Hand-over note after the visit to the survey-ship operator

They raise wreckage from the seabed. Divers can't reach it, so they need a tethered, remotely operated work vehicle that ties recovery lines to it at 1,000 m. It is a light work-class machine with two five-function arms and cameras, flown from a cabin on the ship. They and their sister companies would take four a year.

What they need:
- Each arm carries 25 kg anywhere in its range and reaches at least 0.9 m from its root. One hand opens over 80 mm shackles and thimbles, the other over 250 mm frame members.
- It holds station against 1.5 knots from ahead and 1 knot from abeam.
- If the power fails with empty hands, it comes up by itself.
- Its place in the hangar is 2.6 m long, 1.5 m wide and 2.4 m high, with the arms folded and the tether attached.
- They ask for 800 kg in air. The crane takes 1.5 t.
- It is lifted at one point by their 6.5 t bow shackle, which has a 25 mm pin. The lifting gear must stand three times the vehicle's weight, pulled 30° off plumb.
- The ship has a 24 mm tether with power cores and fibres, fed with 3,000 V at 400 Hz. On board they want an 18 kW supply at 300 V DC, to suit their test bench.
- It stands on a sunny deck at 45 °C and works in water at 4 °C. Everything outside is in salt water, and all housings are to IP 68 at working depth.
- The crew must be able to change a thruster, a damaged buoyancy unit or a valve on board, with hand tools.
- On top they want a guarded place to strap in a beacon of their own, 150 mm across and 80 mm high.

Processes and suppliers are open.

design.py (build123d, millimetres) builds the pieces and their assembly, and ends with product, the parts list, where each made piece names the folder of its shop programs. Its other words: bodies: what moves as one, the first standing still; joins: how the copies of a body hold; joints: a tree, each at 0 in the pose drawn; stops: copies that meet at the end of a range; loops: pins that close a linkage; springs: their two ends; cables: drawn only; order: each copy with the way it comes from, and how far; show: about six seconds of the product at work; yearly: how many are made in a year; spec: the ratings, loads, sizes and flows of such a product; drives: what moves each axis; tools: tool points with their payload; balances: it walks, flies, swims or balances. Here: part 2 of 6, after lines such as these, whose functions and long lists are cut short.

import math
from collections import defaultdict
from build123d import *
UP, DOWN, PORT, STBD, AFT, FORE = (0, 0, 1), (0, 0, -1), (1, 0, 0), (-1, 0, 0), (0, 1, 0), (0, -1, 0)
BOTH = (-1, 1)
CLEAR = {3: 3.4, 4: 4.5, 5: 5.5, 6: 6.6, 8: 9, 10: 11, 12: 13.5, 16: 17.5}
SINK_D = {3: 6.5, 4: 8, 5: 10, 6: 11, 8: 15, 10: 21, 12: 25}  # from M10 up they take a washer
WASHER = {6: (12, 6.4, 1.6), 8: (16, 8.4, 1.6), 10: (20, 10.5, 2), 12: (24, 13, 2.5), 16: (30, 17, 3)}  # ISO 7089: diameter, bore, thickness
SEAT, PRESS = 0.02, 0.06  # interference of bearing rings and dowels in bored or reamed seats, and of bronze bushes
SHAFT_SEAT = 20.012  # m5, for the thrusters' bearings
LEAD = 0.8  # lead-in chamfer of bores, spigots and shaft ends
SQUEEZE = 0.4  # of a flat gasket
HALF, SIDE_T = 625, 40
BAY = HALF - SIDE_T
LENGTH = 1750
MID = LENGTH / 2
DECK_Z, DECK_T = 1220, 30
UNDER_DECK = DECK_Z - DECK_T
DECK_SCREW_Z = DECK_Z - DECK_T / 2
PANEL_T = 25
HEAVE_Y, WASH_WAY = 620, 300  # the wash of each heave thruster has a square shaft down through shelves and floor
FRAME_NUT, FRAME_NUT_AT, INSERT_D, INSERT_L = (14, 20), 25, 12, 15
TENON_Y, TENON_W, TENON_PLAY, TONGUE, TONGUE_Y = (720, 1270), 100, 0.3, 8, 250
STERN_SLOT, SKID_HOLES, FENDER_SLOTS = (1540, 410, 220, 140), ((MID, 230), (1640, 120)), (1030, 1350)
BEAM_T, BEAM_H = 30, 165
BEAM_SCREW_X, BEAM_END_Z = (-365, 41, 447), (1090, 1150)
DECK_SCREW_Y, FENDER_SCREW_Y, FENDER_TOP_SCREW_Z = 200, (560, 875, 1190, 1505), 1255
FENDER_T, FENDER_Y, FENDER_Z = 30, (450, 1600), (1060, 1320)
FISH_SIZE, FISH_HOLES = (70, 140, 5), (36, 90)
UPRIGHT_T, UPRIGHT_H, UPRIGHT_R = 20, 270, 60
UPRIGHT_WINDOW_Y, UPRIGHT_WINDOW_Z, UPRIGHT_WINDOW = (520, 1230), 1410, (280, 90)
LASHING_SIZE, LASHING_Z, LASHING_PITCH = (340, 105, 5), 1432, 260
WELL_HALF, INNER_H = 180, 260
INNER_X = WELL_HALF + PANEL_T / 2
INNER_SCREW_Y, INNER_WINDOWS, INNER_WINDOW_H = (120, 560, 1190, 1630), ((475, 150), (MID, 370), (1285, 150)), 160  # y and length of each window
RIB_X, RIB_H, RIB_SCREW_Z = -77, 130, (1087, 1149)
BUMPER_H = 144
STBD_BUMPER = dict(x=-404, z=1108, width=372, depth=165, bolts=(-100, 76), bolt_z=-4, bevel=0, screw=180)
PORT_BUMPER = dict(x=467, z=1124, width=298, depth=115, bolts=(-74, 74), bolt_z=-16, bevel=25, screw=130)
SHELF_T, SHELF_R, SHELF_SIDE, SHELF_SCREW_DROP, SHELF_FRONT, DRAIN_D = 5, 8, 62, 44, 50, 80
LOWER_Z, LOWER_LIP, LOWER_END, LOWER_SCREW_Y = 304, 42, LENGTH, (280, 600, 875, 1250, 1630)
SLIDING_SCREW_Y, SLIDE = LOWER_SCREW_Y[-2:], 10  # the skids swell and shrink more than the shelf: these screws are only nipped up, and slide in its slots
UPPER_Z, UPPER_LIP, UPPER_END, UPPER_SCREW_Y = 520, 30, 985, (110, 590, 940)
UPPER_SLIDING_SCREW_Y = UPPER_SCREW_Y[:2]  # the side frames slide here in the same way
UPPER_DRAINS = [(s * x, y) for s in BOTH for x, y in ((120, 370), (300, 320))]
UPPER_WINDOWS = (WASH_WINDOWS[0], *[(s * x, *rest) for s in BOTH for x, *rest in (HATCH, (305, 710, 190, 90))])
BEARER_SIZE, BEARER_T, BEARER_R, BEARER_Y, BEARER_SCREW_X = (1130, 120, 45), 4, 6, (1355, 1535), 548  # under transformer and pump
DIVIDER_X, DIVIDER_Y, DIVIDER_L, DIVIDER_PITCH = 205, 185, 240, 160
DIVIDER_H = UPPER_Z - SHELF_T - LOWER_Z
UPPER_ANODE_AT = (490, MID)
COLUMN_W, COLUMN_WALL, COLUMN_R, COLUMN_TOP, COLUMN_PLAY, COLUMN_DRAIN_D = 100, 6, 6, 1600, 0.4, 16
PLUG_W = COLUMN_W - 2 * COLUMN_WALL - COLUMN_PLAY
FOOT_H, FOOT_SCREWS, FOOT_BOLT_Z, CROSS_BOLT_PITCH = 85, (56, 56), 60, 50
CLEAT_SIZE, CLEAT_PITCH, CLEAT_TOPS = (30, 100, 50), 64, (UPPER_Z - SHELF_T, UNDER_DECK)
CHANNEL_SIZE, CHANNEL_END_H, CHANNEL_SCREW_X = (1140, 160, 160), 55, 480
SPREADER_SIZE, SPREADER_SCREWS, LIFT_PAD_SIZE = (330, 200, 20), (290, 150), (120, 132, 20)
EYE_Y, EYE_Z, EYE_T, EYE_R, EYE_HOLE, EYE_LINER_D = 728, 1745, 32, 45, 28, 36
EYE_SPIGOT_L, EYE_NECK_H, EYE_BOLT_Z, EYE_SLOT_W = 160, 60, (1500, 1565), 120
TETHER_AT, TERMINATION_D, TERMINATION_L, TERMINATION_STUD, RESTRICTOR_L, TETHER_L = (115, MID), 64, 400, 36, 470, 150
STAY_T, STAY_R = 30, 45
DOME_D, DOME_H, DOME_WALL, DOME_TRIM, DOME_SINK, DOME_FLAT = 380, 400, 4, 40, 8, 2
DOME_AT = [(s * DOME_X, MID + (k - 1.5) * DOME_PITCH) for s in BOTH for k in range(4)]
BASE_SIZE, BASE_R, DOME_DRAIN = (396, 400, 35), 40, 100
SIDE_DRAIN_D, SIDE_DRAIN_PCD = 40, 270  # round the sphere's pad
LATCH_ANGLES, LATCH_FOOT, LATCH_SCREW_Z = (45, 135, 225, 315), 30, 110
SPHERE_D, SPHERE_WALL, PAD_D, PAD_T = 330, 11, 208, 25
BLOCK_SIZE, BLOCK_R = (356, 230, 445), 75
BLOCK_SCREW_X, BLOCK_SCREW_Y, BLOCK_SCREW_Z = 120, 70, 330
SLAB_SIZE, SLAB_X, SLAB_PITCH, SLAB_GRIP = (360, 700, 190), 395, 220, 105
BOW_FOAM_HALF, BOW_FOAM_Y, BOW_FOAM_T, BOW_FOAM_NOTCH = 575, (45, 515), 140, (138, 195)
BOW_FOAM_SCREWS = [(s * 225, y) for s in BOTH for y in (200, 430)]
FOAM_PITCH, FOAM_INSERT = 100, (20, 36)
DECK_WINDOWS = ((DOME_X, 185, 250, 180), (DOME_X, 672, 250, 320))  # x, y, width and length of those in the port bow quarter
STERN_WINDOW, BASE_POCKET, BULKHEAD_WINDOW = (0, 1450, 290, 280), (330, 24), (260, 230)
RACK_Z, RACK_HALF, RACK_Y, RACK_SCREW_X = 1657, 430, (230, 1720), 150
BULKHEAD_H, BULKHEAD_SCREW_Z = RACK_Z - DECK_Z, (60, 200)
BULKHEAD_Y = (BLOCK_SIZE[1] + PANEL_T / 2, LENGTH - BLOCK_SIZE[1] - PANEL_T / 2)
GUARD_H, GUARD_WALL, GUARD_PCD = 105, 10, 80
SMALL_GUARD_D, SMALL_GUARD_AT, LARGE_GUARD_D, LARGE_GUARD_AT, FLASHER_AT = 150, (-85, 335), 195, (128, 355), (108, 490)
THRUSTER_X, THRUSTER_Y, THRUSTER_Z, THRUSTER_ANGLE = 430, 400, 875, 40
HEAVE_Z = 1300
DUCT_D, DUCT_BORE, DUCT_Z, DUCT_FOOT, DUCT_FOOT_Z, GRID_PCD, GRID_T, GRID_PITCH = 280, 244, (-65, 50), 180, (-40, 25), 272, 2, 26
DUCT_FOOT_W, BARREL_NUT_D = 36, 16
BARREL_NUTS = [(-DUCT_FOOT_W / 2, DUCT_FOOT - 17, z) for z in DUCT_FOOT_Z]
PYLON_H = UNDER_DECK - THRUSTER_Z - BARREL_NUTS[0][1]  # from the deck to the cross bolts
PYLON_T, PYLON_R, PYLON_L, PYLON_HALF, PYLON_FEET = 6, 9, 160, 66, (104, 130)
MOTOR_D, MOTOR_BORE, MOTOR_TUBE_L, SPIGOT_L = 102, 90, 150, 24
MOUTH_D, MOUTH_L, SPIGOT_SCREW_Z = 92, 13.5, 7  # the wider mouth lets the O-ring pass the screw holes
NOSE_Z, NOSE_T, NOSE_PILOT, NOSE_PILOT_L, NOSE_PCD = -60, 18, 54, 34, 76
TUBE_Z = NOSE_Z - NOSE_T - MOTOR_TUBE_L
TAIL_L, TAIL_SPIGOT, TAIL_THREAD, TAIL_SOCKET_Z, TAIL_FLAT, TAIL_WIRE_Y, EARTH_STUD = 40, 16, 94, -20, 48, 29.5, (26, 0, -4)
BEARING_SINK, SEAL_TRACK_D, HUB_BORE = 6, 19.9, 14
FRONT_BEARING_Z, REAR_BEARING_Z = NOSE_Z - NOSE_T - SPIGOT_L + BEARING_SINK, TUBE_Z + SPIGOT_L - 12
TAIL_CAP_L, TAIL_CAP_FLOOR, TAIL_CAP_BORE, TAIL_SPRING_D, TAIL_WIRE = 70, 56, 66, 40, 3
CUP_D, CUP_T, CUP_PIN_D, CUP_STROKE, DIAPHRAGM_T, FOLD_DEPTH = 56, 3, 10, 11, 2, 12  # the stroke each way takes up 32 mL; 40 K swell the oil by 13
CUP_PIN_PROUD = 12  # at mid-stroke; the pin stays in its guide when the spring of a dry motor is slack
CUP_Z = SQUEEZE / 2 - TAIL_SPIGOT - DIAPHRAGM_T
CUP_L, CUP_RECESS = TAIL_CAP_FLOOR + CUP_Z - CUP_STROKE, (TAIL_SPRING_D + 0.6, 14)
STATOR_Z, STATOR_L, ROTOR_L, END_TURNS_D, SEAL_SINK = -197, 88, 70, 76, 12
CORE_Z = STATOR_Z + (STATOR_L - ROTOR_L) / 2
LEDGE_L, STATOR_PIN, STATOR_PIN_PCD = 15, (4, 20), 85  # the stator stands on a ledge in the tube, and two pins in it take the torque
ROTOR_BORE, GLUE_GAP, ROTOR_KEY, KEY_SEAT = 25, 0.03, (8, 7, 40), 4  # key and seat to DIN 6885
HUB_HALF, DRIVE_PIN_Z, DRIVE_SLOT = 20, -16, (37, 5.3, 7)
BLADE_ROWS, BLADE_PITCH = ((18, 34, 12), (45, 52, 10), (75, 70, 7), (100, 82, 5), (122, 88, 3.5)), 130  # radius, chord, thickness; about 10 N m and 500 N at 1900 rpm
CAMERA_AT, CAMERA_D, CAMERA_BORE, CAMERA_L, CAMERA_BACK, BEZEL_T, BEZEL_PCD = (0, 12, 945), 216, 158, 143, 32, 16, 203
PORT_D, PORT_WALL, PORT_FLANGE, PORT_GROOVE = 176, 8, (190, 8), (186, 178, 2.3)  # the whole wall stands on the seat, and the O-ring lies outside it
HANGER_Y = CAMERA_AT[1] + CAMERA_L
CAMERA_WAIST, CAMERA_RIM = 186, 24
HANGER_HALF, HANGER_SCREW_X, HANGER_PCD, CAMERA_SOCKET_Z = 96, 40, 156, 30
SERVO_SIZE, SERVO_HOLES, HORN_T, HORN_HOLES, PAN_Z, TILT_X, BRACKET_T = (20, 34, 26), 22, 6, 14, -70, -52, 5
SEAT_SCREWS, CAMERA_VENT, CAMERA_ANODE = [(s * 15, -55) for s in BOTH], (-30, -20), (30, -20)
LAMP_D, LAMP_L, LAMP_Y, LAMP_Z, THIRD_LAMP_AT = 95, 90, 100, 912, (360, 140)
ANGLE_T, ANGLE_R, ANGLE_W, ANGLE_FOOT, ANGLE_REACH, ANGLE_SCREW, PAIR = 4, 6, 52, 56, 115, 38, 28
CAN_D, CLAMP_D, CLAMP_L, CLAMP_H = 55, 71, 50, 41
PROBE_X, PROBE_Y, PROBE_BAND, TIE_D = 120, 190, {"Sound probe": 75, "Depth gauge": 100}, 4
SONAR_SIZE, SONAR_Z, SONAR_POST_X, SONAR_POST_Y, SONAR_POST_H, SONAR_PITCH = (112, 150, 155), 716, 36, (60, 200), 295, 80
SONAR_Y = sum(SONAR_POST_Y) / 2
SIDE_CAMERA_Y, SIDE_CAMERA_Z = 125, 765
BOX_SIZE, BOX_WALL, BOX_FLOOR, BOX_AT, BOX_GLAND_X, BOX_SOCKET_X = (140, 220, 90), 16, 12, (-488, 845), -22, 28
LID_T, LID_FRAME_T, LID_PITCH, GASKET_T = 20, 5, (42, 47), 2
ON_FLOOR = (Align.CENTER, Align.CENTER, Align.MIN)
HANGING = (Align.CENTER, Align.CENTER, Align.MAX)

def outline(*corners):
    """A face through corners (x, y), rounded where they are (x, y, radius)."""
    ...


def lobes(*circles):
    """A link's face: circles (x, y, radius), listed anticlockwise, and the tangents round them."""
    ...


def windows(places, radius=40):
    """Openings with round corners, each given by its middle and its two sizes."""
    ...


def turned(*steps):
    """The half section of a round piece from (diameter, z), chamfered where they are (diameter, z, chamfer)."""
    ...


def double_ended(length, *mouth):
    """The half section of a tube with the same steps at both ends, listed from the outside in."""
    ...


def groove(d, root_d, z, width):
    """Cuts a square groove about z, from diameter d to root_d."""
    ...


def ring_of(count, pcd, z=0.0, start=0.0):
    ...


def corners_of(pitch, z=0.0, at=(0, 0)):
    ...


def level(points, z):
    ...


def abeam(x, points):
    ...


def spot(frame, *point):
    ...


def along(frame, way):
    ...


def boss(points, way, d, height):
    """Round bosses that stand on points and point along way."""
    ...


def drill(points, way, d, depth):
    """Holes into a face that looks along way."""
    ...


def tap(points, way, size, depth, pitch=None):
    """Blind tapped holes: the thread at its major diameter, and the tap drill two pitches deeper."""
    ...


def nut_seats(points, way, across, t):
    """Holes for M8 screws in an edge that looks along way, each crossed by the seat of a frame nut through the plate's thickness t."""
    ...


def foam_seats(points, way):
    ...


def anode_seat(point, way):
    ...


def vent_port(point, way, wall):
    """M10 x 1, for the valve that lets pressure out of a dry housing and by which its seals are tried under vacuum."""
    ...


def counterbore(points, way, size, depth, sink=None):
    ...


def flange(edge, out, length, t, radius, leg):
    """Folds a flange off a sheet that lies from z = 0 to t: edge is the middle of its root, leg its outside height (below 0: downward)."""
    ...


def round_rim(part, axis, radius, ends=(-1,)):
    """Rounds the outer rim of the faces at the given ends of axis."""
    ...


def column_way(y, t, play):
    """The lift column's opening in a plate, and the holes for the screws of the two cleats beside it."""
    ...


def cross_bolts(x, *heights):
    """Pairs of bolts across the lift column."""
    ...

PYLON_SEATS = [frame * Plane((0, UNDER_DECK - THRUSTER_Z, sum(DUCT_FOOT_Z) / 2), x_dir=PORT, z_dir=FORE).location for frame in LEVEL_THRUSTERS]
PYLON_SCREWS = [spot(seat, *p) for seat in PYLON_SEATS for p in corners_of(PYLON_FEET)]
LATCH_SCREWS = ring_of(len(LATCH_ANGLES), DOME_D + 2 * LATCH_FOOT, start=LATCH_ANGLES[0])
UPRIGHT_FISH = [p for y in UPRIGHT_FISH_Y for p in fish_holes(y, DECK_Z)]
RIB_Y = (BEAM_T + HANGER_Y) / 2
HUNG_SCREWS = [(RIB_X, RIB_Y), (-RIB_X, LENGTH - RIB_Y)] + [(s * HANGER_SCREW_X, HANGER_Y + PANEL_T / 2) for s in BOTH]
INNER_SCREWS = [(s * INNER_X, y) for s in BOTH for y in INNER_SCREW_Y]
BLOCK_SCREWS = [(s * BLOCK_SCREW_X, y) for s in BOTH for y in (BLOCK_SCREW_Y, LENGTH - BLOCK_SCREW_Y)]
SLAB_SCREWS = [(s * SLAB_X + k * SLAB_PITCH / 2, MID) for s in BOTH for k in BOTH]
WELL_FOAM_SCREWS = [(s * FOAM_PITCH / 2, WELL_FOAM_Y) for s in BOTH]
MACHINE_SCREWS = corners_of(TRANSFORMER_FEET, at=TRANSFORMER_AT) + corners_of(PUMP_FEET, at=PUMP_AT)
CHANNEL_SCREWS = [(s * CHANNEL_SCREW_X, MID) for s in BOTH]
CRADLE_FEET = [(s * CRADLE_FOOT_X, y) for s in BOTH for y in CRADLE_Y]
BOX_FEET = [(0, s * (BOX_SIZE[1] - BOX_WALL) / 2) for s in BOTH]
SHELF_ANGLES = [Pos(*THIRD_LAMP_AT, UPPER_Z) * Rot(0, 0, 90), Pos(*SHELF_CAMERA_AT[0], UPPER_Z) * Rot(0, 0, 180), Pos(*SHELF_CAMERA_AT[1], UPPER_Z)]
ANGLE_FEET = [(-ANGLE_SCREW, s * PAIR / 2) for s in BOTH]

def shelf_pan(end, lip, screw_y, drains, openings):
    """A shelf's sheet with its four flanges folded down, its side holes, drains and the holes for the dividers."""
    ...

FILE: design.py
def make_upper_shelf():
    with BuildPart() as shelf:
        shelf_pan(UPPER_END, UPPER_LIP, UPPER_SCREW_Y, UPPER_DRAINS, UPPER_WINDOWS)
        with BuildSketch(Plane.YZ):
            with Locations(*[(y, SHELF_T - SHELF_SCREW_DROP) for y in UPPER_SLIDING_SCREW_Y]):
                SlotCenterToCenter(SLIDE, CLEAR[10])
        extrude(amount=BAY, both=True, mode=Mode.SUBTRACT)
        column_way(MID, SHELF_T, 2)
        drill(level(CRADLE_FEET + [UPPER_ANODE_AT] + [(SONAR_POST_X + PANEL_T / 2, SONAR_Y + s * SONAR_PITCH / 2) for s in BOTH], SHELF_T), UP, CLEAR[8], SHELF_T)
        drill([spot(Pos(*BOX_AT), *p, SHELF_T) for p in BOX_FEET], UP, CLEAR[6], SHELF_T)
        drill(level([spot(angle, *p) for angle in SHELF_ANGLES for p in ANGLE_FEET], SHELF_T), UP, CLEAR[6], SHELF_T)
    return shelf.part


def on_bearer(y):
    """How far aft of a bearer's middle y lies, or None."""
    return next((y - middle for middle in BEARER_Y if abs(y - middle) < BEARER_SIZE[1] / 2), None)


def make_bearer():
    length, width, height = BEARER_SIZE
    flat = width - 2 * (BEARER_R + BEARER_T)
    with BuildPart() as bearer:
        Box(length, flat, BEARER_T, align=ON_FLOOR)
        for s in BOTH:
            flange((0, s * flat / 2), (0, s, 0), length, BEARER_T, BEARER_R, -height)
        drill(sorted({(x, on_bearer(y), BEARER_T) for x, y, _ in MACHINE_SCREWS if on_bearer(y)}), UP, CLEAR[10], BEARER_T)
        drill([(s * BEARER_SCREW_X, 0, BEARER_T) for s in BOTH], UP, CLEAR[8], BEARER_T)
    return bearer.part


def make_divider():
    with BuildPart() as divider:
        with BuildSketch(Plane.YZ):
            with Locations((0, DIVIDER_H / 2)):
                Rectangle(DIVIDER_L, DIVIDER_H)
                with GridLocations(DIVIDER_L + 360, 0, 2, 1):
                    Circle(200, mode=Mode.SUBTRACT)  # waist
                with GridLocations(100, 80, 2, 2):
                    Circle(24, mode=Mode.SUBTRACT)
        extrude(amount=PANEL_T / 2, both=True)
        for z, way in ((0, DOWN), (DIVIDER_H, UP)):
            tap([(0, s * DIVIDER_PITCH / 2, z) for s in BOTH], way, 8, 23)
    return divider.part


def deck_edges():
    """The screws in each of the deck's four edges, and the way that it looks."""
    for s in BOTH:
        yield [(s * BAY, y, DECK_T / 2) for y in (DECK_SCREW_Y, *FENDER_SCREW_Y)], (s, 0, 0)
        yield [(-s * x, MID + s * (MID - BEAM_T), DECK_T / 2) for x in BEAM_SCREW_X], (0, s, 0)


def make_deck():
    with BuildPart() as deck:
        with BuildSketch():
            with Locations((0, MID)):
                Rectangle(2 * BAY, LENGTH - 2 * BEAM_T)
            with Locations(*[(0, y) for y in TENON_Y]):
                Rectangle(2 * (HALF - 1), TENON_W)
                with GridLocations(2 * BAY + 10, TENON_W + 10, 2, 2):
                    Circle(9, mode=Mode.SUBTRACT)  # the cutter's run-out
            add(windows([STERN_WINDOW] + [(*p[:2], *size) for x, y, *size in DECK_WINDOWS for p in corners_of((2 * x, LENGTH - 2 * y), at=(0, MID))]), mode=Mode.SUBTRACT)
        extrude(amount=DECK_T)
        drill([(0, y, DECK_T) for y in (HEAVE_Y, LENGTH - HEAVE_Y)], UP, DUCT_D - 20, DECK_T)
        drill([(*TETHER_AT, DECK_T)], UP, 60, DECK_T)
        column_way(MID, DECK_T, 1)
        drill(corners_of(SPREADER_SCREWS, DECK_T, (0, MID)), UP, CLEAR[10], DECK_T)
        drill([spot(Pos(*at, DECK_T), *p) for at in DOME_AT for p in LATCH_SCREWS], UP, 6, DECK_T)  # M6
        drill(level(SLAB_SCREWS + BOW_FOAM_SCREWS, DECK_T), UP, 10, DECK_T)  # M10
        drill(level(INNER_SCREWS, DECK_T), UP, CLEAR[8], DECK_T)
        drill(level(BLOCK_SCREWS + WELL_FOAM_SCREWS, DECK_T), UP, CLEAR[12], DECK_T)
        drill(level(PYLON_SCREWS, DECK_T), UP, INSERT_D, DECK_T)  # M12 x 1.5
        counterbore(level(HUNG_SCREWS, DECK_T), UP, 8, DECK_T)
        for points, way in deck_edges():
            nut_seats(points, way, UP, DECK_T)
    return deck.part


def beam_screws(y):
    ends = [(s * (HALF - SIDE_T / 2), y, z) for s in BOTH for z in BEAM_END_Z]
    return ends + [(x, y, DECK_SCREW_Z) for x in BEAM_SCREW_X] + [(RIB_X, y, z) for z in RIB_SCREW_Z]


def make_beam():
    with BuildPart() as beam:
        with Locations((0, 0, DECK_Z)):
            Box(2 * HALF, BEAM_T, BEAM_H, align=(Align.CENTER, Align.MIN, Align.MAX))
        round_rim(beam, Axis.Y, 4, ends=(0,))
        counterbore(beam_screws(0), FORE, 8, BEAM_T)
        drill([(b["x"] + x, 0, b["z"] + b["bolt_z"]) for b in (STBD_BUMPER, PORT_BUMPER) for x in b["bolts"]], FORE, 12, BEAM_T)  # M12
    return beam.part


def bumper(width, depth, bolts, bolt_z, bevel, **_):
    with BuildPart() as block:
        if bevel:
            extrude(outline((-width / 2, 0), (-width / 2, -depth / 2, 10), (bevel - width / 2, -depth, 10), (width / 2, -depth, 10), (width / 2, 0)), BUMPER_H / 2, both=True)
        else:
            with BuildSketch(Plane.XZ):
                RectangleRounded(width, BUMPER_H, 16)
            extrude(amount=depth)
        round_rim(block, Axis.Z if bevel else Axis.Y, 8, ends=(0, -1) if bevel else (0,))
        counterbore([(x, -depth, bolt_z) for x in bolts], FORE, 12, depth)
    return block.part


def make_starboard_bumper():
    return bumper(**STBD_BUMPER)


def make_port_bumper():
    return bumper(**PORT_BUMPER)


def make_outer_upright():
    top = DECK_Z + UPRIGHT_H
    with BuildPart() as upright:
        with BuildSketch(Plane.YZ):
            add(outline((0, DECK_Z), (LENGTH, DECK_Z), (LENGTH, top, UPRIGHT_R), (0, top, UPRIGHT_R)))
            with Locations(*[(y, UPRIGHT_WINDOW_Z) for y in UPRIGHT_WINDOW_Y]):
                RectangleRounded(*UPRIGHT_WINDOW, 35, mode=Mode.SUBTRACT)
        extrude(amount=UPRIGHT_T / 2, both=True)
        holes = [p for p in UPRIGHT_FISH if p[1] > DECK_Z] + [(y, FENDER_TOP_SCREW_Z) for y in FENDER_SCREW_Y[1:]]
        drill(abeam(UPRIGHT_T / 2, holes + [(MID + s * LASHING_PITCH / 2, LASHING_Z) for s in BOTH]), PORT, INSERT_D, UPRIGHT_T)  # M12 x 1.5
    return upright.part


def make_inner_upright():
    with BuildPart() as upright:
        extrude(Plane.YZ * outline((0, 0), (LENGTH, 0), (LENGTH, INNER_H, UPRIGHT_R), (0, INNER_H, UPRIGHT_R)), PANEL_T)
        with BuildSketch(Plane.YZ):
            add(windows([(y, INNER_H / 2 + 10, length, INNER_WINDOW_H) for y, length in INNER_WINDOWS]))
        extrude(amount=PANEL_T, mode=Mode.SUBTRACT)
        counterbore([(PANEL_T, y, z) for y in BULKHEAD_Y for z in BULKHEAD_SCREW_Z], PORT, 8, PANEL_T)
        counterbore([(PANEL_T, y, HEAVE_Z - DECK_Z + z) for y in (HEAVE_Y, LENGTH - HEAVE_Y) for z in DUCT_FOOT_Z], PORT, 10, PANEL_T)
        nut_seats([(PANEL_T / 2, y, 0) for y in INNER_SCREW_Y], DOWN, PORT, PANEL_T)
    return upright.part


def make_fender():
    (front, rear), (low, high) = FENDER_Y, FENDER_Z
    with BuildPart() as fender:
        extrude(Plane.YZ * outline((front, low, 20), (rear, low, 60), (rear, high, 40), (front + 330, high, 40), (front + 200, DECK_Z + 10, 40), (front, DECK_Z + 10, 20)),
                FENDER_T / 2, both=True)
        extrude(Plane.YZ * windows([(y, low + 75, 260, 75) for y in FENDER_SLOTS], 30), FENDER_T, both=True, mode=Mode.SUBTRACT)
        drill(abeam(FENDER_T / 2, [(y, DECK_SCREW_Z) for y in FENDER_SCREW_Y] + [(y, FENDER_TOP_SCREW_Z) for y in FENDER_SCREW_Y[1:]]), PORT, CLEAR[8], FENDER_T)
    return fender.part


def make_fish_plate():
    with BuildPart() as plate:
        with BuildSketch():
            RectangleRounded(*FISH_SIZE[:2], 10)
        extrude(amount=FISH_SIZE[2])
        drill(corners_of(FISH_HOLES, FISH_SIZE[2]), UP, CLEAR[8], FISH_SIZE[2])
    return plate.part


def make_lashing_plate():
    x, y, t = LASHING_SIZE[0] / 2, LASHING_SIZE[1] / 2, LASHING_SIZE[2]
    with BuildPart() as plate:
        extrude(outline((-x, -y, 40), (x, -y, 40), (x, y, 5), (-x, y, 5)), t)
        drill([(s * LASHING_PITCH / 2, 0, t) for s in BOTH], UP, CLEAR[8], t)
    return plate.part


def make_keel_rib():
    with BuildPart() as rib:
        Box(PANEL_T, HANGER_Y - BEAM_T, RIB_H, align=HANGING)
        nut_seats([(0, BEAM_T - RIB_Y, z - UNDER_DECK) for z in RIB_SCREW_Z], FORE, PORT, PANEL_T)
        nut_seats([(0, 0, 0)], UP, PORT, PANEL_T)
    return rib.part


def make_lift_channel():
    length, width, height = CHANNEL_SIZE
    flat = width - 2 * (SHELF_R + SHELF_T)
    with BuildPart() as channel:
        Box(length, flat, SHELF_T, align=ON_FLOOR)
        for s in BOTH:
            flange((0, s * flat / 2), (0, s, 0), length, SHELF_T, SHELF_R, -height)
        for s in BOTH:
            taper = outline((s * 120, SHELF_T - height), (s * length / 2, SHELF_T - height), (s * length / 2, SHELF_T - CHANNEL_END_H))
            extrude(Plane.XZ * taper, width, both=True, mode=Mode.SUBTRACT)
        drill(corners_of(FOOT_SCREWS, SHELF_T), UP, CLEAR[12], SHELF_T)
        extrude(windows([(s * 310, 0, 260, 80) for s in BOTH], 30), SHELF_T, mode=Mode.SUBTRACT)
        drill([(x, y - MID, SHELF_T) for x, y in CHANNEL_SCREWS], UP, CLEAR[8], SHELF_T)
    return channel.part


def make_lift_pad():
    t = LIFT_PAD_SIZE[2]
    with BuildPart() as pad:
        with BuildSketch():
            RectangleRounded(*LIFT_PAD_SIZE[:2], 10)
        extrude(amount=t)
        drill(corners_of(FOOT_SCREWS, t), UP, CLEAR[12], t)
    return pad.part


def make_lift_spreader():
    t = SPREADER_SIZE[2]
    with BuildPart() as spreader:
        with BuildSketch():
            RectangleRounded(*SPREADER_SIZE[:2], 25)
        extrude(amount=t)
        column_way(0, t, COLUMN_PLAY)
        drill([(TETHER_AT[0], TETHER_AT[1] - MID, t)], UP, 24, t)  # M24 x 2
        drill(corners_of(SPREADER_SCREWS, t), UP, CLEAR[10], t)
    return spreader.part


def make_lift_column():
    half, bore = COLUMN_W / 2, COLUMN_W - 2 * COLUMN_WALL
    with BuildPart() as column:
        with BuildSketch(Plane.XY.offset(LOWER_Z)):
            RectangleRounded(COLUMN_W, COLUMN_W, COLUMN_R)
            Rectangle(bore, bore, mode=Mode.SUBTRACT)
        extrude(amount=COLUMN_TOP - LOWER_Z)
        drill(cross_bolts(half, LOWER_Z + FOOT_BOLT_Z, *EYE_BOLT_Z) + [(half, 0, top - CLEAT_SIZE[2] / 2) for top in CLEAT_TOPS], PORT, CLEAR[12], COLUMN_W)
        drill([(half, 0, LOWER_Z + FOOT_H + 10), (half, 0, COLUMN_TOP - EYE_SPIGOT_L - 10)], PORT, COLUMN_DRAIN_D, COLUMN_W)  # it floods and drains
    return column.part


def make_column_foot():
    with BuildPart() as foot:
        with BuildSketch():
            RectangleRounded(PLUG_W, PLUG_W, 4)
        extrude(amount=FOOT_H)
        tap(corners_of(FOOT_SCREWS), DOWN, 12, 31)
        drill(cross_bolts(PLUG_W / 2, FOOT_BOLT_Z), PORT, CLEAR[12], PLUG_W)
    return foot.part


def make_column_cleat():
    """A pair of them carries the middle of the upper shelf, and another that of the deck."""
    t, _, height = CLEAT_SIZE
    with BuildPart() as cleat:
        Box(*CLEAT_SIZE, align=HANGING)
        drill([(t / 2, 0, -height / 2)], PORT, CLEAR[12], t)
        tap([(0, s * CLEAT_PITCH / 2, 0) for s in BOTH], UP, 10, 23)
    return cleat.part


def make_lift_eye():
    """About the middle of the column's top, in which its spigot stands."""
    half, (y, z) = PLUG_W / 2, (EYE_Y - MID, EYE_Z - COLUMN_TOP)
    with BuildPart() as eye:
        with BuildSketch(Plane.YZ) as face:
            add(lobes((y, z, EYE_R), (0, 30, half), (0, 80, half)))
            add(outline((-half, -EYE_SPIGOT_L, 4), (half, -EYE_SPIGOT_L, 4), (half, 30), (-half, 30)))
            fillet(face.vertices().sort_by_distance((-half, 10, 0))[0], 20)
        extrude(amount=half, both=True)
        with Locations(*[(s * (EYE_T + half) / 2, y / 2, EYE_NECK_H) for s in BOTH]):
            Box(half, 2 * -y, z, align=ON_FLOOR, mode=Mode.SUBTRACT)  # thinned for the shackle's jaw
        drill([(EYE_T / 2, y, z)], PORT, EYE_LINER_D, EYE_T)
        drill(cross_bolts(half, *[height - COLUMN_TOP for height in EYE_BOLT_Z]), PORT, CLEAR[12], PLUG_W)
    return eye.part


def make_eye_liner():
    """Takes the 25 mm pin of a 6.5 t shackle."""
    return make_sleeve(EYE_T, EYE_LINER_D + PRESS, EYE_HOLE)


def make_tether_stay():
    """Holds the termination to the column just under its bend restrictor, so that its stud is not bent."""
    root = COLUMN_W / 2 - TETHER_AT[0]
    with BuildPart() as stay:
        with BuildSketch():
            Circle(STAY_R)
            Rectangle(-root, 2 * STAY_R, align=(Align.MAX, Align.CENTER))
            Circle((TERMINATION_D + 0.5) / 2, mode=Mode.SUBTRACT)
        extrude(amount=STAY_T / 2, both=True)
        tap(cross_bolts(root, 0), STBD, 12, 30)
    return stay.part


# ---------------------------------------------------------------- buoyancy

def dome_form(inset):
    """The shut moulding as a solid, so far inside its skin."""
    r, waist, floor = DOME_D / 2 - inset, DOME_H - DOME_D / 2, inset - DOME_SINK - DOME_TRIM
    with BuildPart() as form:
        with BuildSketch(Plane.XZ):
            add(outline((0, floor), (r, floor, DOME_TRIM / 2 - inset), (r, waist), (0, waist)))
            with Locations((0, waist)):
                Circle(r)
            split(bisect_by=Plane.YZ)
        revolve()
        split(bisect_by=Plane.XY.offset(DOME_H - inset - DOME_FLAT), keep=Keep.BOTTOM)  # the crown's flat, on which it stands to be trimmed
    return form.part


def make_dome():
    r = DOME_D / 2
    with BuildPart() as dome:
        add(dome_form(0))
        add(dome_form(DOME_WALL), mode=Mode.SUBTRACT)
        split(bisect_by=Plane.XY.offset(-DOME_SINK))
        for turn in (Rot(0, 0, a) for a in LATCH_ANGLES):
            drill([spot(turn, r, 0, LATCH_SCREW_Z)], along(turn, PORT), CLEAR[5], 2 * DOME_WALL)
        drill([(0, 0, DOME_H)], UP, 12, 2 * DOME_WALL)  # lets the air out as the dome floods
    return dome.part


def make_dome_base():
    t = BASE_SIZE[2]
    with BuildPart() as base:
        with BuildSketch():
            RectangleRounded(*BASE_SIZE[:2], BASE_R)
        extrude(amount=t)
        round_rim(base, Axis.Z, 4)
        groove(DOME_D + 2, DOME_D - 38, t - DOME_SINK / 2, DOME_SINK)
        drill([(0, 0, t)], UP, DOME_DRAIN, t)
        drill(ring_of(4, SIDE_DRAIN_PCD, t), UP, SIDE_DRAIN_D, t)
        drill([(0, 0, 0)], DOWN, *BASE_POCKET)
        drill(level(LATCH_SCREWS, t), UP, CLEAR[6], t)
    return base.part


def make_sphere_pad():
    """Of open-cell foam, which floods and keeps its size at depth."""
    return make_ring(PAD_D, DOME_DRAIN, PAD_T)


def make_glass_sphere():
    with BuildPart() as sphere:
        Sphere(SPHERE_D / 2)
        Sphere(SPHERE_D / 2 - SPHERE_WALL, mode=Mode.SUBTRACT)
    return sphere.part

def make_latch():
    """A toggle latch with its foot, keeper and safety catch; x = 0 lies on the dome."""
    with BuildPart() as latch:
        extrude(Plane.XZ * outline((0, 0), (LATCH_FOOT + 8, 0), (LATCH_FOOT + 8, 3), (3, 3), (3, LATCH_SCREW_Z + 8), (0, LATCH_SCREW_Z + 8)), 10, both=True)
        extrude(Plane.XZ * outline((3, 8), (16, 8, 4), (19, 60, 30), (12, 100, 2), (7, 100, 2), (11, 62), (3, 50)), 8, both=True)
        boss([(10, s * 12, 18) for s in BOTH], UP, 4, 62)
        boss([(10, -15, z) for z in (18, 80)], AFT, 7, 30)
        boss([(9, 12, 68)], AFT, 12, 12)
        drill([(LATCH_FOOT, 0, 3)], UP, CLEAR[6], 3)
        drill([(3, 0, LATCH_SCREW_Z)], PORT, 5.5, 3)
    return latch.part


NOSE_BLOCK_SEATS = ([(s * BLOCK_SCREW_X, BLOCK_SCREW_Y, 0) for s in BOTH], DOWN), ([(s * BLOCK_SCREW_X, BLOCK_SIZE[1], BLOCK_SCREW_Z) for s in BOTH], AFT)
BLOCK_SEATS = [(s * FOAM_PITCH / 2, 0, 0) for s in BOTH], DOWN


def make_nose_block():
    width, depth, height = BLOCK_SIZE
    with BuildPart() as block:
        extrude(Plane.YZ * outline((0, 0), (depth, 0), (depth, height), (0, height, BLOCK_R)), width / 2, both=True)
        round_rim(block, Axis.X, 10, ends=(0, -1))
        for seats in NOSE_BLOCK_SEATS:
            foam_seats(*seats)
    return block.part


def make_foam_slab():
    t = SLAB_SIZE[2]
    with BuildPart() as slab:
        with BuildSketch():
            RectangleRounded(*SLAB_SIZE[:2], 50)
        extrude(amount=t)
        round_rim(slab, Axis.Z, 10, ends=(0,))
        counterbore([(s * SLAB_PITCH / 2, 0, 0) for s in BOTH], DOWN, 10, t, sink=t - SLAB_GRIP)
    return slab.part


def make_bow_foam():
    x, (front, rear), (notch, deep), t = BOW_FOAM_HALF, BOW_FOAM_Y, BOW_FOAM_NOTCH, BOW_FOAM_T
    side = ((notch, deep, 15), (notch, front, 15), (x, front, 30), (x, rear))
    with BuildPart() as foam:
        with BuildSketch():
            add(outline(*side, *[(-c[0], *c[1:]) for c in reversed(side)]))
            with Locations((0, HEAVE_Y)):
                Circle(DUCT_D / 2 + 10, mode=Mode.SUBTRACT)
            with Locations(*[Pos(s * THRUSTER_X, THRUSTER_Y) * Rot(0, 0, 90 - s * THRUSTER_ANGLE) * Pos(115, 0) for s in BOTH]):
                RectangleRounded(440, SIDE_T + 16, 12, mode=Mode.SUBTRACT)  # for the pylons
        extrude(amount=t)
        with BuildSketch(*[Plane(Pos(0, 0, t - UNDER_DECK) * seat) for seat in PYLON_SEATS[:2]]):
            RectangleRounded(2 * PYLON_HALF + 12, PYLON_L + 12, 12)  # for their feet
        extrude(amount=PYLON_T + 11, mode=Mode.SUBTRACT)
        drill([(*at, t) for at in DOME_AT if at[1] < rear], UP, DOME_DRAIN, t)  # the bow domes flood and drain through it
        counterbore(level(BOW_FOAM_SCREWS, 0), DOWN, 10, t, sink=t - SLAB_GRIP)
        drill(level([(s * INNER_X, INNER_SCREW_Y[0]) for s in BOTH] + WELL_FOAM_SCREWS, t), UP, SINK_D[12], t)  # a key reaches the screws above
    return foam.part


def make_foam_block(size):
    with BuildPart() as block:
        Box(*size, align=ON_FLOOR)
        foam_seats(*BLOCK_SEATS)
    return block.part


def make_bulkhead():
    with BuildPart() as bulkhead:
        Box(2 * WELL_HALF, PANEL_T, BULKHEAD_H, align=ON_FLOOR)
        extrude(Plane.XZ * windows([(0, 40 + BULKHEAD_WINDOW[1] / 2, *BULKHEAD_WINDOW)]), PANEL_T, both=True, mode=Mode.SUBTRACT)
        drill([(s * BLOCK_SCREW_X, PANEL_T / 2, BLOCK_SCREW_Z) for s in BOTH], AFT, CLEAR[12], PANEL_T)
        for s in BOTH:
            tap([(s * WELL_HALF, 0, z) for z in BULKHEAD_SCREW_Z], (s, 0, 0), 8, 27)
        tap([(s * RACK_SCREW_X, 0, BULKHEAD_H) for s in BOTH], UP, 8, 27)
    return bulkhead.part


def make_top_rack():
    with BuildPart() as rack:
        with BuildSketch():
            with Locations((0, sum(RACK_Y) / 2)):
                RectangleRounded(2 * RACK_HALF, RACK_Y[1] - RACK_Y[0], 25)
                with GridLocations(615, 470, 2, 3):
                    RectangleRounded(175, 420, 40, mode=Mode.SUBTRACT)
            add(windows([(0, LENGTH, BLOCK_SIZE[0] + 20, 2 * BLOCK_SIZE[1])], 10), mode=Mode.SUBTRACT)  # clears the stern block
            with Locations((0, HEAVE_Y), (0, LENGTH - HEAVE_Y)):
                Circle(DUCT_D / 2 - 5, mode=Mode.SUBTRACT)  # thruster wash
            with Locations((0, MID)):
                RectangleRounded(320, 200, 40, mode=Mode.SUBTRACT)  # tether
                Rectangle(EYE_SLOT_W, MID - HEAVE_Y, align=(Align.CENTER, Align.MAX), mode=Mode.SUBTRACT)  # lift eye
        extrude(amount=PANEL_T)
        round_rim(rack, Axis.Z, 6)
        counterbore([(s * RACK_SCREW_X, y, PANEL_T) for s in BOTH for y in BULKHEAD_Y], UP, 8, PANEL_T)
        for at, d in ((SMALL_GUARD_AT, CLEAR[6]), (LARGE_GUARD_AT, 6)):
            drill([spot(Pos(*at), *p) for p in ring_of(3, GUARD_PCD, PANEL_T)], UP, d, PANEL_T)
        drill([(*FLASHER_AT, PANEL_T)], UP, CLEAR[8], PANEL_T)
    return rack.part


def guard(d, count, window_w, first):
    with BuildPart() as cage:
        revolve(turned((0, 0), (d, 0), (d, GUARD_H, 2), (d - 2 * GUARD_WALL, GUARD_H, 2), (d - 2 * GUARD_WALL, GUARD_WALL), (0, GUARD_WALL)))
        for k in range(count):
            with BuildSketch(Plane.YZ.rotated((0, 0, first + 360 * k / count))):
                with Locations((0, GUARD_H / 2)):
                    RectangleRounded(window_w, GUARD_H - 42, 6)
            extrude(amount=d, mode=Mode.SUBTRACT)
        drill(ring_of(3, GUARD_PCD), DOWN, CLEAR[6], GUARD_WALL)
    return cage.part


def make_small_guard():
    return guard(SMALL_GUARD_D, 4, 82, 0)


def make_large_guard():
    return guard(LARGE_GUARD_D, 6, 68, 15)


# ---------------------------------------------------------------- thrusters

def make_duct(feet=(0,)):
    inlet, outlet = DUCT_Z
    with BuildPart() as duct:
        revolve(Plane.XZ * outline((DUCT_BORE / 2, inlet + 35, 80), (DUCT_BORE / 2 + 9, inlet, 3), (DUCT_D / 2, inlet, 3), (DUCT_BORE / 2 + 8, outlet), (DUCT_BORE / 2 + 2, outlet),
                                   (DUCT_BORE / 2, outlet - 25, 80)))
        boss(ring_of(3, GRID_PCD, inlet, 30), UP, 14, outlet - inlet)
        revolve(turned((NOSE_PILOT, NOSE_Z), (MOTOR_D, NOSE_Z), (MOTOR_D - 4, NOSE_Z + 14), (NOSE_PILOT + 10, NOSE_Z + NOSE_PILOT_L), (NOSE_PILOT, NOSE_Z + NOSE_PILOT_L)))
        for angle in (90, 210, 330):  # vanes
            with BuildSketch(Plane.YZ.rotated((0, 0, angle)).offset(NOSE_PILOT / 2 + 3)):
                with Locations((0, NOSE_Z + 16)):
                    SlotOverall(30, 12, rotation=90)
            extrude(amount=(DUCT_BORE - NOSE_PILOT) / 2 + 8)
        for angle in feet:
            turn = Rot(0, 0, angle)
            with BuildSketch(Plane.XZ.rotated((0, 0, angle)).offset(-DUCT_FOOT)):
                with Locations((0, sum(DUCT_FOOT_Z) / 2)):
                    SlotOverall(110, DUCT_FOOT_W, rotation=90)
            extrude(amount=DUCT_FOOT - DUCT_BORE / 2 - 5)
            drill([spot(turn, 0, DUCT_FOOT, z) for z in DUCT_FOOT_Z], along(turn, AFT), CLEAR[10], 32)
            drill([spot(turn, *at) for at in BARREL_NUTS], along(turn, STBD), BARREL_NUT_D + 0.3, DUCT_FOOT_W)
        drill([(0, 0, NOSE_Z)], DOWN, NOSE_PILOT + 0.4, NOSE_PILOT_L)
        for d, depth in ((CLEAR[6], NOSE_PILOT_L), (WASHER[6][0] + 1, NOSE_PILOT_L - 10)):
            drill(ring_of(3, NOSE_PCD, NOSE_Z + NOSE_PILOT_L, 30), UP, d, depth)
        for z, way in ((inlet, DOWN), (outlet, UP)):
            drill(ring_of(3, GRID_PCD, z, 30), way, 3.6, 16)
    return duct.part


def make_duct_grid():
    bar, rim, hub = 3, DUCT_BORE / 2 + 5, MOTOR_D / 2 + 2
    with BuildPart() as grid:
        with BuildSketch(mode=Mode.PRIVATE) as mesh:
            with GridLocations(GRID_PITCH, GRID_PITCH, 10, 10):
                Rectangle(GRID_PITCH - bar, GRID_PITCH - bar)
            Circle(rim, mode=Mode.INTERSECT)
            Circle(hub + 5, mode=Mode.SUBTRACT)
        with BuildSketch():
            Circle(rim + 7)
            with Locations(*ring_of(3, GRID_PCD, start=30)):
                Circle(8)
                Circle(CLEAR[5] / 2, mode=Mode.SUBTRACT)
            Circle(hub, mode=Mode.SUBTRACT)
            add([opening for opening in mesh.faces() if opening.area > 80], mode=Mode.SUBTRACT)
        extrude(amount=GRID_T)
    return grid.part


def blade_angle(radius):
    return math.degrees(math.atan2(BLADE_PITCH, 2 * math.pi * radius))


def blade_form():
    with BuildPart() as blade:
        for radius, chord, thickness in BLADE_ROWS:
            with BuildSketch(Plane.YZ.offset(radius)):
                Ellipse(chord / 2, thickness / 2, rotation=blade_angle(radius))
        loft()
    return blade.part


def propeller_casting():
    with BuildPart(mode=Mode.PRIVATE) as blade:
        add(blade_form())
        Cylinder(DUCT_BORE / 2 - 3, 4 * HUB_HALF, rotation=(0, 0, 180), mode=Mode.INTERSECT)
    with BuildPart() as casting:
        Cylinder(NOSE_PILOT / 2, 2 * HUB_HALF)
        with PolarLocations(0, 3, 60):
            add(blade.part)
        with BuildSketch(Plane.XY.offset(-HUB_HALF)):
            SlotOverall(*DRIVE_SLOT[:2])  # takes the drive pin
        extrude(amount=DRIVE_SLOT[2], mode=Mode.SUBTRACT)
    return casting.part


def make_right_propeller():
    with BuildPart() as propeller:
        add(propeller_casting())
        drill([(0, 0, HUB_HALF)], UP, HUB_BORE, 2 * HUB_HALF)
    return propeller.part


def make_left_propeller():
    return mirror(make_right_propeller(), Plane.XZ)


def motor_spigot(way, length=SPIGOT_L):
    """Steps from a shoulder at z = 0 to the end of a plain spigot in the motor tube: the screws' land, then the O-ring's."""
    return [(MOUTH_D - 0.1, 0), (MOUTH_D - 0.1, way * (MOUTH_L - 0.5), 0.5), (MOTOR_BORE - 0.1, way * (MOUTH_L - 0.5)), (MOTOR_BORE - 0.1, way * length, LEAD)]


def spigot_screws(d, z):
    """Three radial screws, each as its point on diameter d and its way out."""
    return zip(ring_of(3, d, z, 30), ring_of(3, 2, 0, 30))


def make_motor_nose():
    """Its skirt keeps the stator on the tube's ledge."""
    end, seat, skirt = NOSE_T + NOSE_PILOT_L, BEARING_SINK - SPIGOT_L, NOSE_Z - NOSE_T - CORE_Z - ROTOR_L - 0.2
    with BuildPart() as nose:
        revolve(turned((42, end, LEAD), (NOSE_PILOT, end, LEAD), (NOSE_PILOT, NOSE_T), (MOTOR_D, NOSE_T), (MOTOR_D, 0), *motor_spigot(-1, skirt),
                       (END_TURNS_D + 4, -skirt), (END_TURNS_D + 4, -SPIGOT_L), (47 - SEAT, -SPIGOT_L, LEAD), (47 - SEAT, seat + 20.6), (40, seat + 20.6),
                       (40, end - SEAL_SINK), (42, end - SEAL_SINK)))  # seats: bearing 3204, seal 20 x 42 x 7
        groove(46, 49.5, seat - 1.85 / 2, 1.85)  # DIN 472
        groove(41, 44.5, end - SEAL_SINK + 7 + 1.85 / 2, 1.85)  # DIN 472
        groove(MOTOR_BORE, MOTOR_BORE - 3.2, 4 - SPIGOT_L, 2.8)
        tap(ring_of(3, NOSE_PCD, NOSE_T, 30), UP, 6, 12)
        for point, way in spigot_screws(MOUTH_D, -SPIGOT_SCREW_Z):
            tap([point], way, 6, 13)
    return nose.part


def make_motor_tube():
    ledge = CORE_Z - TUBE_Z
    with BuildPart() as tube:
        revolve(double_ended(MOTOR_TUBE_L, (MOTOR_D, 0, 0.5), (MOUTH_D, 0, 0.5), (MOUTH_D, MOUTH_L), (MOTOR_BORE, MOUTH_L + 3)))
        revolve(turned((END_TURNS_D + 2, ledge), (MOTOR_BORE, ledge), (MOTOR_BORE, ledge - LEDGE_L), (END_TURNS_D + 2, ledge - LEDGE_L)))
        drill(ring_of(2, STATOR_PIN_PCD, ledge), UP, STATOR_PIN[0] - SEAT, LEDGE_L)
        for z in (SPIGOT_SCREW_Z, MOTOR_TUBE_L - SPIGOT_SCREW_Z):
            for point, way in spigot_screws(MOTOR_D, z):
                drill([point], way, 6.2, 7)
    return tube.part


def make_motor_tail():
    end = -TAIL_L - TAIL_SPIGOT
    with BuildPart() as tail:
        revolve(turned((MOTOR_D, 0), *motor_spigot(1), (42 + SEAT, SPIGOT_L, LEAD), (42 + SEAT, SPIGOT_L - 12.5), (37, SPIGOT_L - 12.5), (37, -4), (68, -4), (68, end, LEAD),
                       (TAIL_THREAD, end, 1.2), (TAIL_THREAD, -TAIL_L - 4), (TAIL_THREAD - 3, -TAIL_L - 4), (TAIL_THREAD - 3, -TAIL_L), (MOTOR_D, -TAIL_L)))  # bearing 6004 floats 0.5 in its seat
        groove(MOTOR_BORE, MOTOR_BORE - 3.2, SPIGOT_L - 4, 2.8)
        for point, way in spigot_screws(MOUTH_D, SPIGOT_SCREW_Z):
            tap([point], way, 6, 13)
        for way in (FORE, AFT, STBD, PORT):
            drill([Vector(way) * MOTOR_D / 2 + Vector(0, 0, TAIL_SOCKET_Z)], way, 33, MOTOR_D / 2 - TAIL_FLAT)
        drill([(0, -TAIL_FLAT, TAIL_SOCKET_Z)], FORE, 20, 18)  # M20 x 1.5
        drill([(0, TAIL_FLAT, TAIL_SOCKET_Z)], AFT, 8, 18)  # M8 x 1, to draw the air and fill the oil
        drill([(TAIL_FLAT, 0, TAIL_SOCKET_Z)], PORT, 8, 18)  # M8 x 1, for the relief valve
        anode_seat((-TAIL_FLAT, 0, TAIL_SOCKET_Z), STBD)
        drill([(0, TAIL_WIRE_Y, SPIGOT_L)], UP, 8.5, SPIGOT_L + 4)  # for the stator's leads and the oil
        tap([EARTH_STUD], DOWN, 4, 10)
    return tail.part


def make_tail_cap():
    r, seat, pin, bore = MOTOR_D / 2, TAIL_SPIGOT + DIAPHRAGM_T - SQUEEZE, CUP_PIN_D / 2, TAIL_CAP_BORE / 2
    with BuildPart() as cap:
        revolve(Plane.XZ * outline((TAIL_THREAD / 2, 0), (r, 0), (r, -TAIL_CAP_L, 24), (pin, -TAIL_CAP_L), (pin, -TAIL_CAP_FLOOR), (bore, -TAIL_CAP_FLOOR), (bore, -seat),
                                   (TAIL_THREAD / 2, -seat)))
        groove(TAIL_THREAD - 1, TAIL_THREAD + 1, 2 - seat, 4)
        drill(ring_of(3, 24, -TAIL_CAP_L), DOWN, 5, TAIL_CAP_L - TAIL_CAP_FLOOR)  # the sea's way to the diaphragm
    return cap.part


def make_spring_cup(recess=True):
    """Keeps the motor's oil 0.2 to 0.6 bar above the sea. A cold motor is filled to mid-stroke, and topped up before the pin is flush with the tail cap."""
    end, pin = -TAIL_CAP_L - CUP_PIN_PROUD - CUP_Z, CUP_PIN_D - 0.2
    with BuildPart() as cup:
        revolve(turned((0, 0), (CUP_D, 0, 1), (CUP_D, -CUP_L, 0.5), (pin, -CUP_L), (pin, end, 0.5), (0, end)))
        if recess:
            groove(*CUP_RECESS, -(CUP_L + CUP_T) / 2, CUP_L - CUP_T)
    return cup.part


def make_diaphragm():
    """At mid-stroke: its fold rolls between the cup's skirt and the tail cap's bore."""
    gap, middle = (TAIL_CAP_BORE - CUP_D) / 2, (TAIL_CAP_BORE + CUP_D) / 4
    with BuildPart() as diaphragm:
        with BuildSketch(Plane.XZ):
            Rectangle(44, DIAPHRAGM_T, align=(Align.MIN, Align.MAX))
            with Locations((middle, 0)):
                SlotOverall(2 * FOLD_DEPTH, gap, rotation=90)
                SlotOverall(2 * FOLD_DEPTH - 1.6, gap - 1.6, rotation=90, mode=Mode.SUBTRACT)
                Rectangle(2 * gap, FOLD_DEPTH, align=(Align.CENTER, Align.MIN), mode=Mode.SUBTRACT)
        revolve()
    return diaphragm.part


def make_motor_shaft(stock=0):
    """The thrust bearing slips over the seal's track and is tight only on its own seat; stock is left on the track for grinding."""
    rear, clip, track, journal = REAR_BEARING_Z + 12, FRONT_BEARING_Z + 20.6, SEAL_TRACK_D + 2 * stock, HUB_BORE - 0.04
    seat = ROTOR_BORE - 2 * GLUE_GAP
    with BuildPart() as shaft:
        revolve(turned((0, REAR_BEARING_Z - 1), (SHAFT_SEAT, REAR_BEARING_Z - 1, LEAD), (SHAFT_SEAT, rear), (seat, rear, 0.5), (seat, CORE_Z + ROTOR_L),
                       (28, CORE_Z + ROTOR_L), (28, FRONT_BEARING_Z, 0.5), (SHAFT_SEAT, FRONT_BEARING_Z),
                       (SHAFT_SEAT, clip), (19, clip), (19, clip + 1.3), (track, clip + 1.3),  # DIN 471
                       (track, -HUB_HALF, 0.3), (journal, -HUB_HALF), (journal, HUB_HALF - 4, 0.5), (9.6, HUB_HALF - 4), (9.6, HUB_HALF - 1), (12, HUB_HALF - 1),
                       (12, HUB_HALF + 20, 1), (0, HUB_HALF + 20)))
        drill([(HUB_BORE / 2, 0, DRIVE_PIN_Z)], PORT, 5 - SEAT, HUB_BORE)
        add(make_rotor_key(), mode=Mode.SUBTRACT)
    return shaft.part


def make_duct_sleeve():
    """The cross bolts draw the pylon's cheeks onto it, and not onto the nylon."""
    return make_sleeve(DUCT_FOOT_W, BARREL_NUT_D + 0.2, 10.5)


def make_stator():
    turns, shrunk = CORE_Z - STATOR_Z, MOTOR_BORE + 0.09  # the warmed tube shrinks onto it, and still grips at 100 C
    with BuildPart() as stator:
        revolve(turned((56, 0, 2), (END_TURNS_D, 0, 2), (END_TURNS_D, turns), (shrunk, turns), (shrunk, turns + ROTOR_L), (END_TURNS_D, turns + ROTOR_L),
                       (END_TURNS_D, STATOR_L, 2), (56, STATOR_L, 2), (56, turns + ROTOR_L), (52, turns + ROTOR_L), (52, turns), (56, turns)))
        with BuildSketch():
            with PolarLocations(STATOR_PIN_PCD / 2 + 2, 2):
                SlotCenterToCenter(4, STATOR_PIN[0] + 0.05)  # notches along the core
        extrude(amount=STATOR_L, mode=Mode.SUBTRACT)
    return stator.part


def make_rotor():
    width, height, _ = ROTOR_KEY
    with BuildPart() as rotor:
        with BuildSketch():
            Circle(50.4 / 2)
            Circle(ROTOR_BORE / 2, mode=Mode.SUBTRACT)
            Rectangle(ROTOR_BORE / 2 - KEY_SEAT + height + 0.3, width, align=(Align.MIN, Align.CENTER), mode=Mode.SUBTRACT)
        extrude(amount=ROTOR_L)
    return rotor.part


def make_rotor_key():
    """Where it lies in the motor shaft."""
    width, height, length = ROTOR_KEY
    with BuildPart() as key:
        with BuildSketch(Plane.YZ.offset(ROTOR_BORE / 2 - KEY_SEAT)):
            with Locations((0, CORE_Z + ROTOR_L / 2)):
                SlotOverall(length, width, rotation=90)
        extrude(amount=height)
    return key.part


def make_pylon():
    """One of the two cheeks between which a duct hangs; its foot lies on the deck at z = 0."""
    root, half, height = DUCT_FOOT_W / 2 + PYLON_T + PYLON_R, (DUCT_FOOT_Z[1] - DUCT_FOOT_Z[0]) / 2, PYLON_H + 17
    with BuildPart() as pylon:
        with Locations((root, 0)):
            Box(PYLON_HALF - root, PYLON_L, PYLON_T, align=(Align.MIN, Align.CENTER, Align.MIN))
        flange((root, 0), STBD, PYLON_L, PYLON_T, PYLON_R, height)
        for s in BOTH:
            taper = outline((s * PYLON_L / 2, 40), (s * PYLON_L / 2, height), (s * (half + 17), height))
            extrude(Plane.YZ * taper, root, both=True, mode=Mode.SUBTRACT)
        drill([(root, s * half, PYLON_H) for s in BOTH], PORT, CLEAR[10], root)
        drill([(PYLON_FEET[0] / 2, s * PYLON_FEET[1] / 2, PYLON_T) for s in BOTH], UP, CLEAR[8], PYLON_T)
    return pylon.part


# ---------------------------------------------------------------- cameras, lamps and sensors

def make_camera_housing():
    """Open toward +z; y is up."""
    floor = CAMERA_BACK - CAMERA_L
    with BuildPart() as housing:
        revolve(turned((0, -CAMERA_L), (CAMERA_WAIST, -CAMERA_L, 2), (CAMERA_WAIST, -CAMERA_RIM), (CAMERA_D, -CAMERA_RIM, 2), (CAMERA_D, 0), (CAMERA_BORE, 0, LEAD), (CAMERA_BORE, floor), (0, floor)))
        groove(*PORT_GROOVE[:2], -PORT_GROOVE[2] / 2, PORT_GROOVE[2])  # O-ring under the port
        tap(ring_of(6, BEZEL_PCD), UP, 5, 12)
        tap(ring_of(4, HANGER_PCD, -CAMERA_L, 45), DOWN, 8, 17)
        tap(level(SEAT_SCREWS, floor), UP, 4, 9)
        drill([(0, CAMERA_SOCKET_Z, -CAMERA_L)], DOWN, 16, CAMERA_BACK)  # M16 x 1.5
        vent_port((*CAMERA_VENT, -CAMERA_L), DOWN, CAMERA_BACK)
        anode_seat((*CAMERA_ANODE, -CAMERA_L), DOWN)
    return housing.part


def make_camera_bezel():
    d, t = PORT_FLANGE[0], PORT_FLANGE[1] + GASKET_T - SQUEEZE
    with BuildPart() as bezel:
        revolve(turned((d + 1, 0), (CAMERA_D, 0), (CAMERA_D, BEZEL_T, 1), (PORT_D + 2, BEZEL_T, 3), (PORT_D + 2, t), (d + 1, t)))
        drill(ring_of(6, BEZEL_PCD, BEZEL_T), UP, CLEAR[5], BEZEL_T)
    return bezel.part


def make_port_cushion():
    """Keeps the bezel off the glass."""
    return make_ring(PORT_FLANGE[0], PORT_D + 2, GASKET_T)


def make_dome_port():
    with BuildPart() as port:
        Sphere(PORT_D / 2)
        split(bisect_by=Plane.XY)
        Cylinder(PORT_FLANGE[0] / 2, PORT_FLANGE[1], align=ON_FLOOR)
        Sphere(PORT_D / 2 - PORT_WALL, mode=Mode.SUBTRACT)
    return port.part


def make_camera_hanger():
    top = UNDER_DECK - CAMERA_AT[2]
    with BuildPart() as hanger:
        with BuildSketch():
            Circle(HANGER_HALF)
            Rectangle(2 * HANGER_HALF, top, align=(Align.CENTER, Align.MIN))
            Circle(60, mode=Mode.SUBTRACT)
        extrude(amount=PANEL_T)
        drill(ring_of(4, HANGER_PCD, PANEL_T, 45), UP, CLEAR[8], PANEL_T)
        nut_seats([(s * HANGER_SCREW_X, top, PANEL_T / 2) for s in BOTH], AFT, UP, PANEL_T)
    return hanger.part


def make_pan_seat():
    back = CAMERA_L - CAMERA_BACK
    with BuildPart() as seat:
        extrude(outline((-10, -17), (10, -17), (22, back - BRACKET_T), (-22, back - BRACKET_T)), -BRACKET_T)
        with Locations((0, back, -BRACKET_T)):
            Box(44, BRACKET_T, 30, align=(Align.CENTER, Align.MAX, Align.MIN))
        drill([(0, s * SERVO_HOLES / 2, 0) for s in BOTH], UP, CLEAR[3], BRACKET_T)
        drill([(x, back, z - PAN_Z) for x, z in SEAT_SCREWS], AFT, CLEAR[4], BRACKET_T)
    return seat.part


def make_tilt_yoke():
    foot, wall = PAN_Z + SERVO_SIZE[2] + HORN_T, TILT_X - BRACKET_T
    with BuildPart() as yoke:
        extrude(Plane.XZ * outline((14, foot), (14, foot + BRACKET_T), (TILT_X, foot + BRACKET_T, 3), (TILT_X, 12), (wall, 12), (wall, foot, 8)), 17, both=True)
        counterbore([(0, s * HORN_HOLES / 2, foot + BRACKET_T) for s in BOTH], UP, 3, BRACKET_T, sink=3)
        drill([(wall, s * SERVO_HOLES / 2, 0) for s in BOTH], STBD, CLEAR[3], BRACKET_T)
    return yoke.part


def make_servo_case():
    with BuildPart() as case:
        Box(*SERVO_SIZE, align=ON_FLOOR)
        fillet(case.edges().filter_by(Axis.Z), 3)
        drill([(0, 0, SERVO_SIZE[2])], UP, 8.1, 8)
        drill([(0, s * SERVO_HOLES / 2, 0) for s in BOTH], DOWN, 3, 8)
    return case.part


def make_servo_horn():
    with BuildPart() as horn:
        revolve(turned((0, -8), (8, -8), (8, 0.2), (20, 0.2), (20, HORN_T), (0, HORN_T)))
        drill([(0, s * HORN_HOLES / 2, HORN_T) for s in BOTH], UP, 3, HORN_T)
    return horn.part


def make_block_camera():
    with BuildPart() as camera:
        Box(40, 44, 40)
        chamfer(camera.edges().filter_by(Axis.X), 4)
        boss([(0, -22, 0)], FORE, 26, 11)
        drill([(0, -33, 0)], FORE, 20, 2)
        drill([(20, s * HORN_HOLES / 2, 0) for s in BOTH], PORT, CLEAR[3], 40)
    return camera.part


def make_angle_bracket():
    with BuildPart() as angle:
        with Locations((-ANGLE_R, 0)):
            Box(ANGLE_FOOT - ANGLE_R, ANGLE_W, ANGLE_T, align=(Align.MAX, Align.CENTER, Align.MIN))
        flange((-ANGLE_R, 0), PORT, ANGLE_W, ANGLE_T, ANGLE_R, ANGLE_REACH + 12)
        drill(level(ANGLE_FEET, ANGLE_T), UP, CLEAR[6], ANGLE_T)
        drill([(ANGLE_T, s * PAIR / 2, ANGLE_REACH) for s in BOTH], PORT, CLEAR[6], ANGLE_T)
    return angle.part


def make_lamp():
    """Shines along +z from its back at z = 0."""
    with BuildPart() as lamp:
        revolve(turned((0, 0), (76, 0, 3), (76, LAMP_L - 34), (LAMP_D, LAMP_L - 26), (LAMP_D, LAMP_L, 3), (74, LAMP_L), (74, LAMP_L - 10), (0, LAMP_L - 10)))
        for z in (14, 26, 38, 50):
            groove(76, 66, z, 5)
        boss([(0, 25, 0)], DOWN, 14, 25)
        drill([(s * PAIR / 2, 0, 0) for s in BOTH], DOWN, 6, 12)
    return lamp.part


def make_lamp_lens():
    with BuildPart() as lens:
        Cylinder(37, 5, align=ON_FLOOR)
        boss(ring_of(12, 54, 5) + ring_of(6, 26, 5), UP, 9, 2)
    return lens.part


def make_can_clamp():
    """Holds a 55 mm camera or probe along y, over its foot at z = 0."""
    with BuildPart() as clamp:
        with BuildSketch(Plane.XZ):
            add(outline((-CLAMP_D / 2, 0), (CLAMP_D / 2, 0), (CLAMP_D / 2, CLAMP_H), (-CLAMP_D / 2, CLAMP_H)))
            with Locations((0, CLAMP_H)):
                Circle(CLAMP_D / 2)
                Circle(CAN_D / 2 + 0.15, mode=Mode.SUBTRACT)
        extrude(amount=CLAMP_L / 2, both=True)
        tap([(0, s * PAIR / 2, 0) for s in BOTH], DOWN, 6, 9.5)
        drill([(0, 0, CLAMP_H + CLAMP_D / 2)], UP, 6, 12)  # M6 set screw
    return clamp.part


def make_small_camera():
    with BuildPart() as camera:
        revolve(turned((0, -95), (16, -95), (22, -60), (CAN_D, -60, 4), (CAN_D, 70, 2), (42, 70), (42, 66), (24, 66), (20, 62), (0, 62)))
    return camera.part


def make_depth_gauge():
    with BuildPart() as gauge:
        revolve(turned((0, -65), (16, -65), (22, -35), (CAN_D, -35, 3), (CAN_D, 135, 6), (22, 135), (22, 150), (10, 150), (10, 162), (0, 162)))
        groove(CAN_D, CAN_D - 3, PROBE_BAND["Depth gauge"], 6)
    return gauge.part


def make_sound_probe():
    with BuildPart() as probe:
        revolve(Plane.XZ * outline((0, -65), (8, -65), (11, -35), (CAN_D / 2, -35, 3), (CAN_D / 2, 155, 20), (0, 155)))
        groove(CAN_D, CAN_D - 3, PROBE_BAND["Sound probe"], 6)
    return probe.part


def make_sonar_post():
    with BuildPart() as post:
        half = SONAR_POST_Y[1] - SONAR_Y
        extrude(Plane.YZ * outline((-half, 0), (half, 0), (half, SONAR_POST_H, 25), (-half, SONAR_POST_H, 25)), PANEL_T)
        tap([(PANEL_T / 2, s * SONAR_PITCH / 2, 0) for s in BOTH], DOWN, 8, 23)
        drill([(PANEL_T, s * SONAR_PITCH / 2, SONAR_Z - UPPER_Z) for s in BOTH], PORT, CLEAR[8], PANEL_T)
        counterbore([(0, SIDE_CAMERA_Y - SONAR_Y + s * PAIR / 2, SIDE_CAMERA_Z - UPPER_Z) for s in BOTH], STBD, 6, PANEL_T)
    return post.part
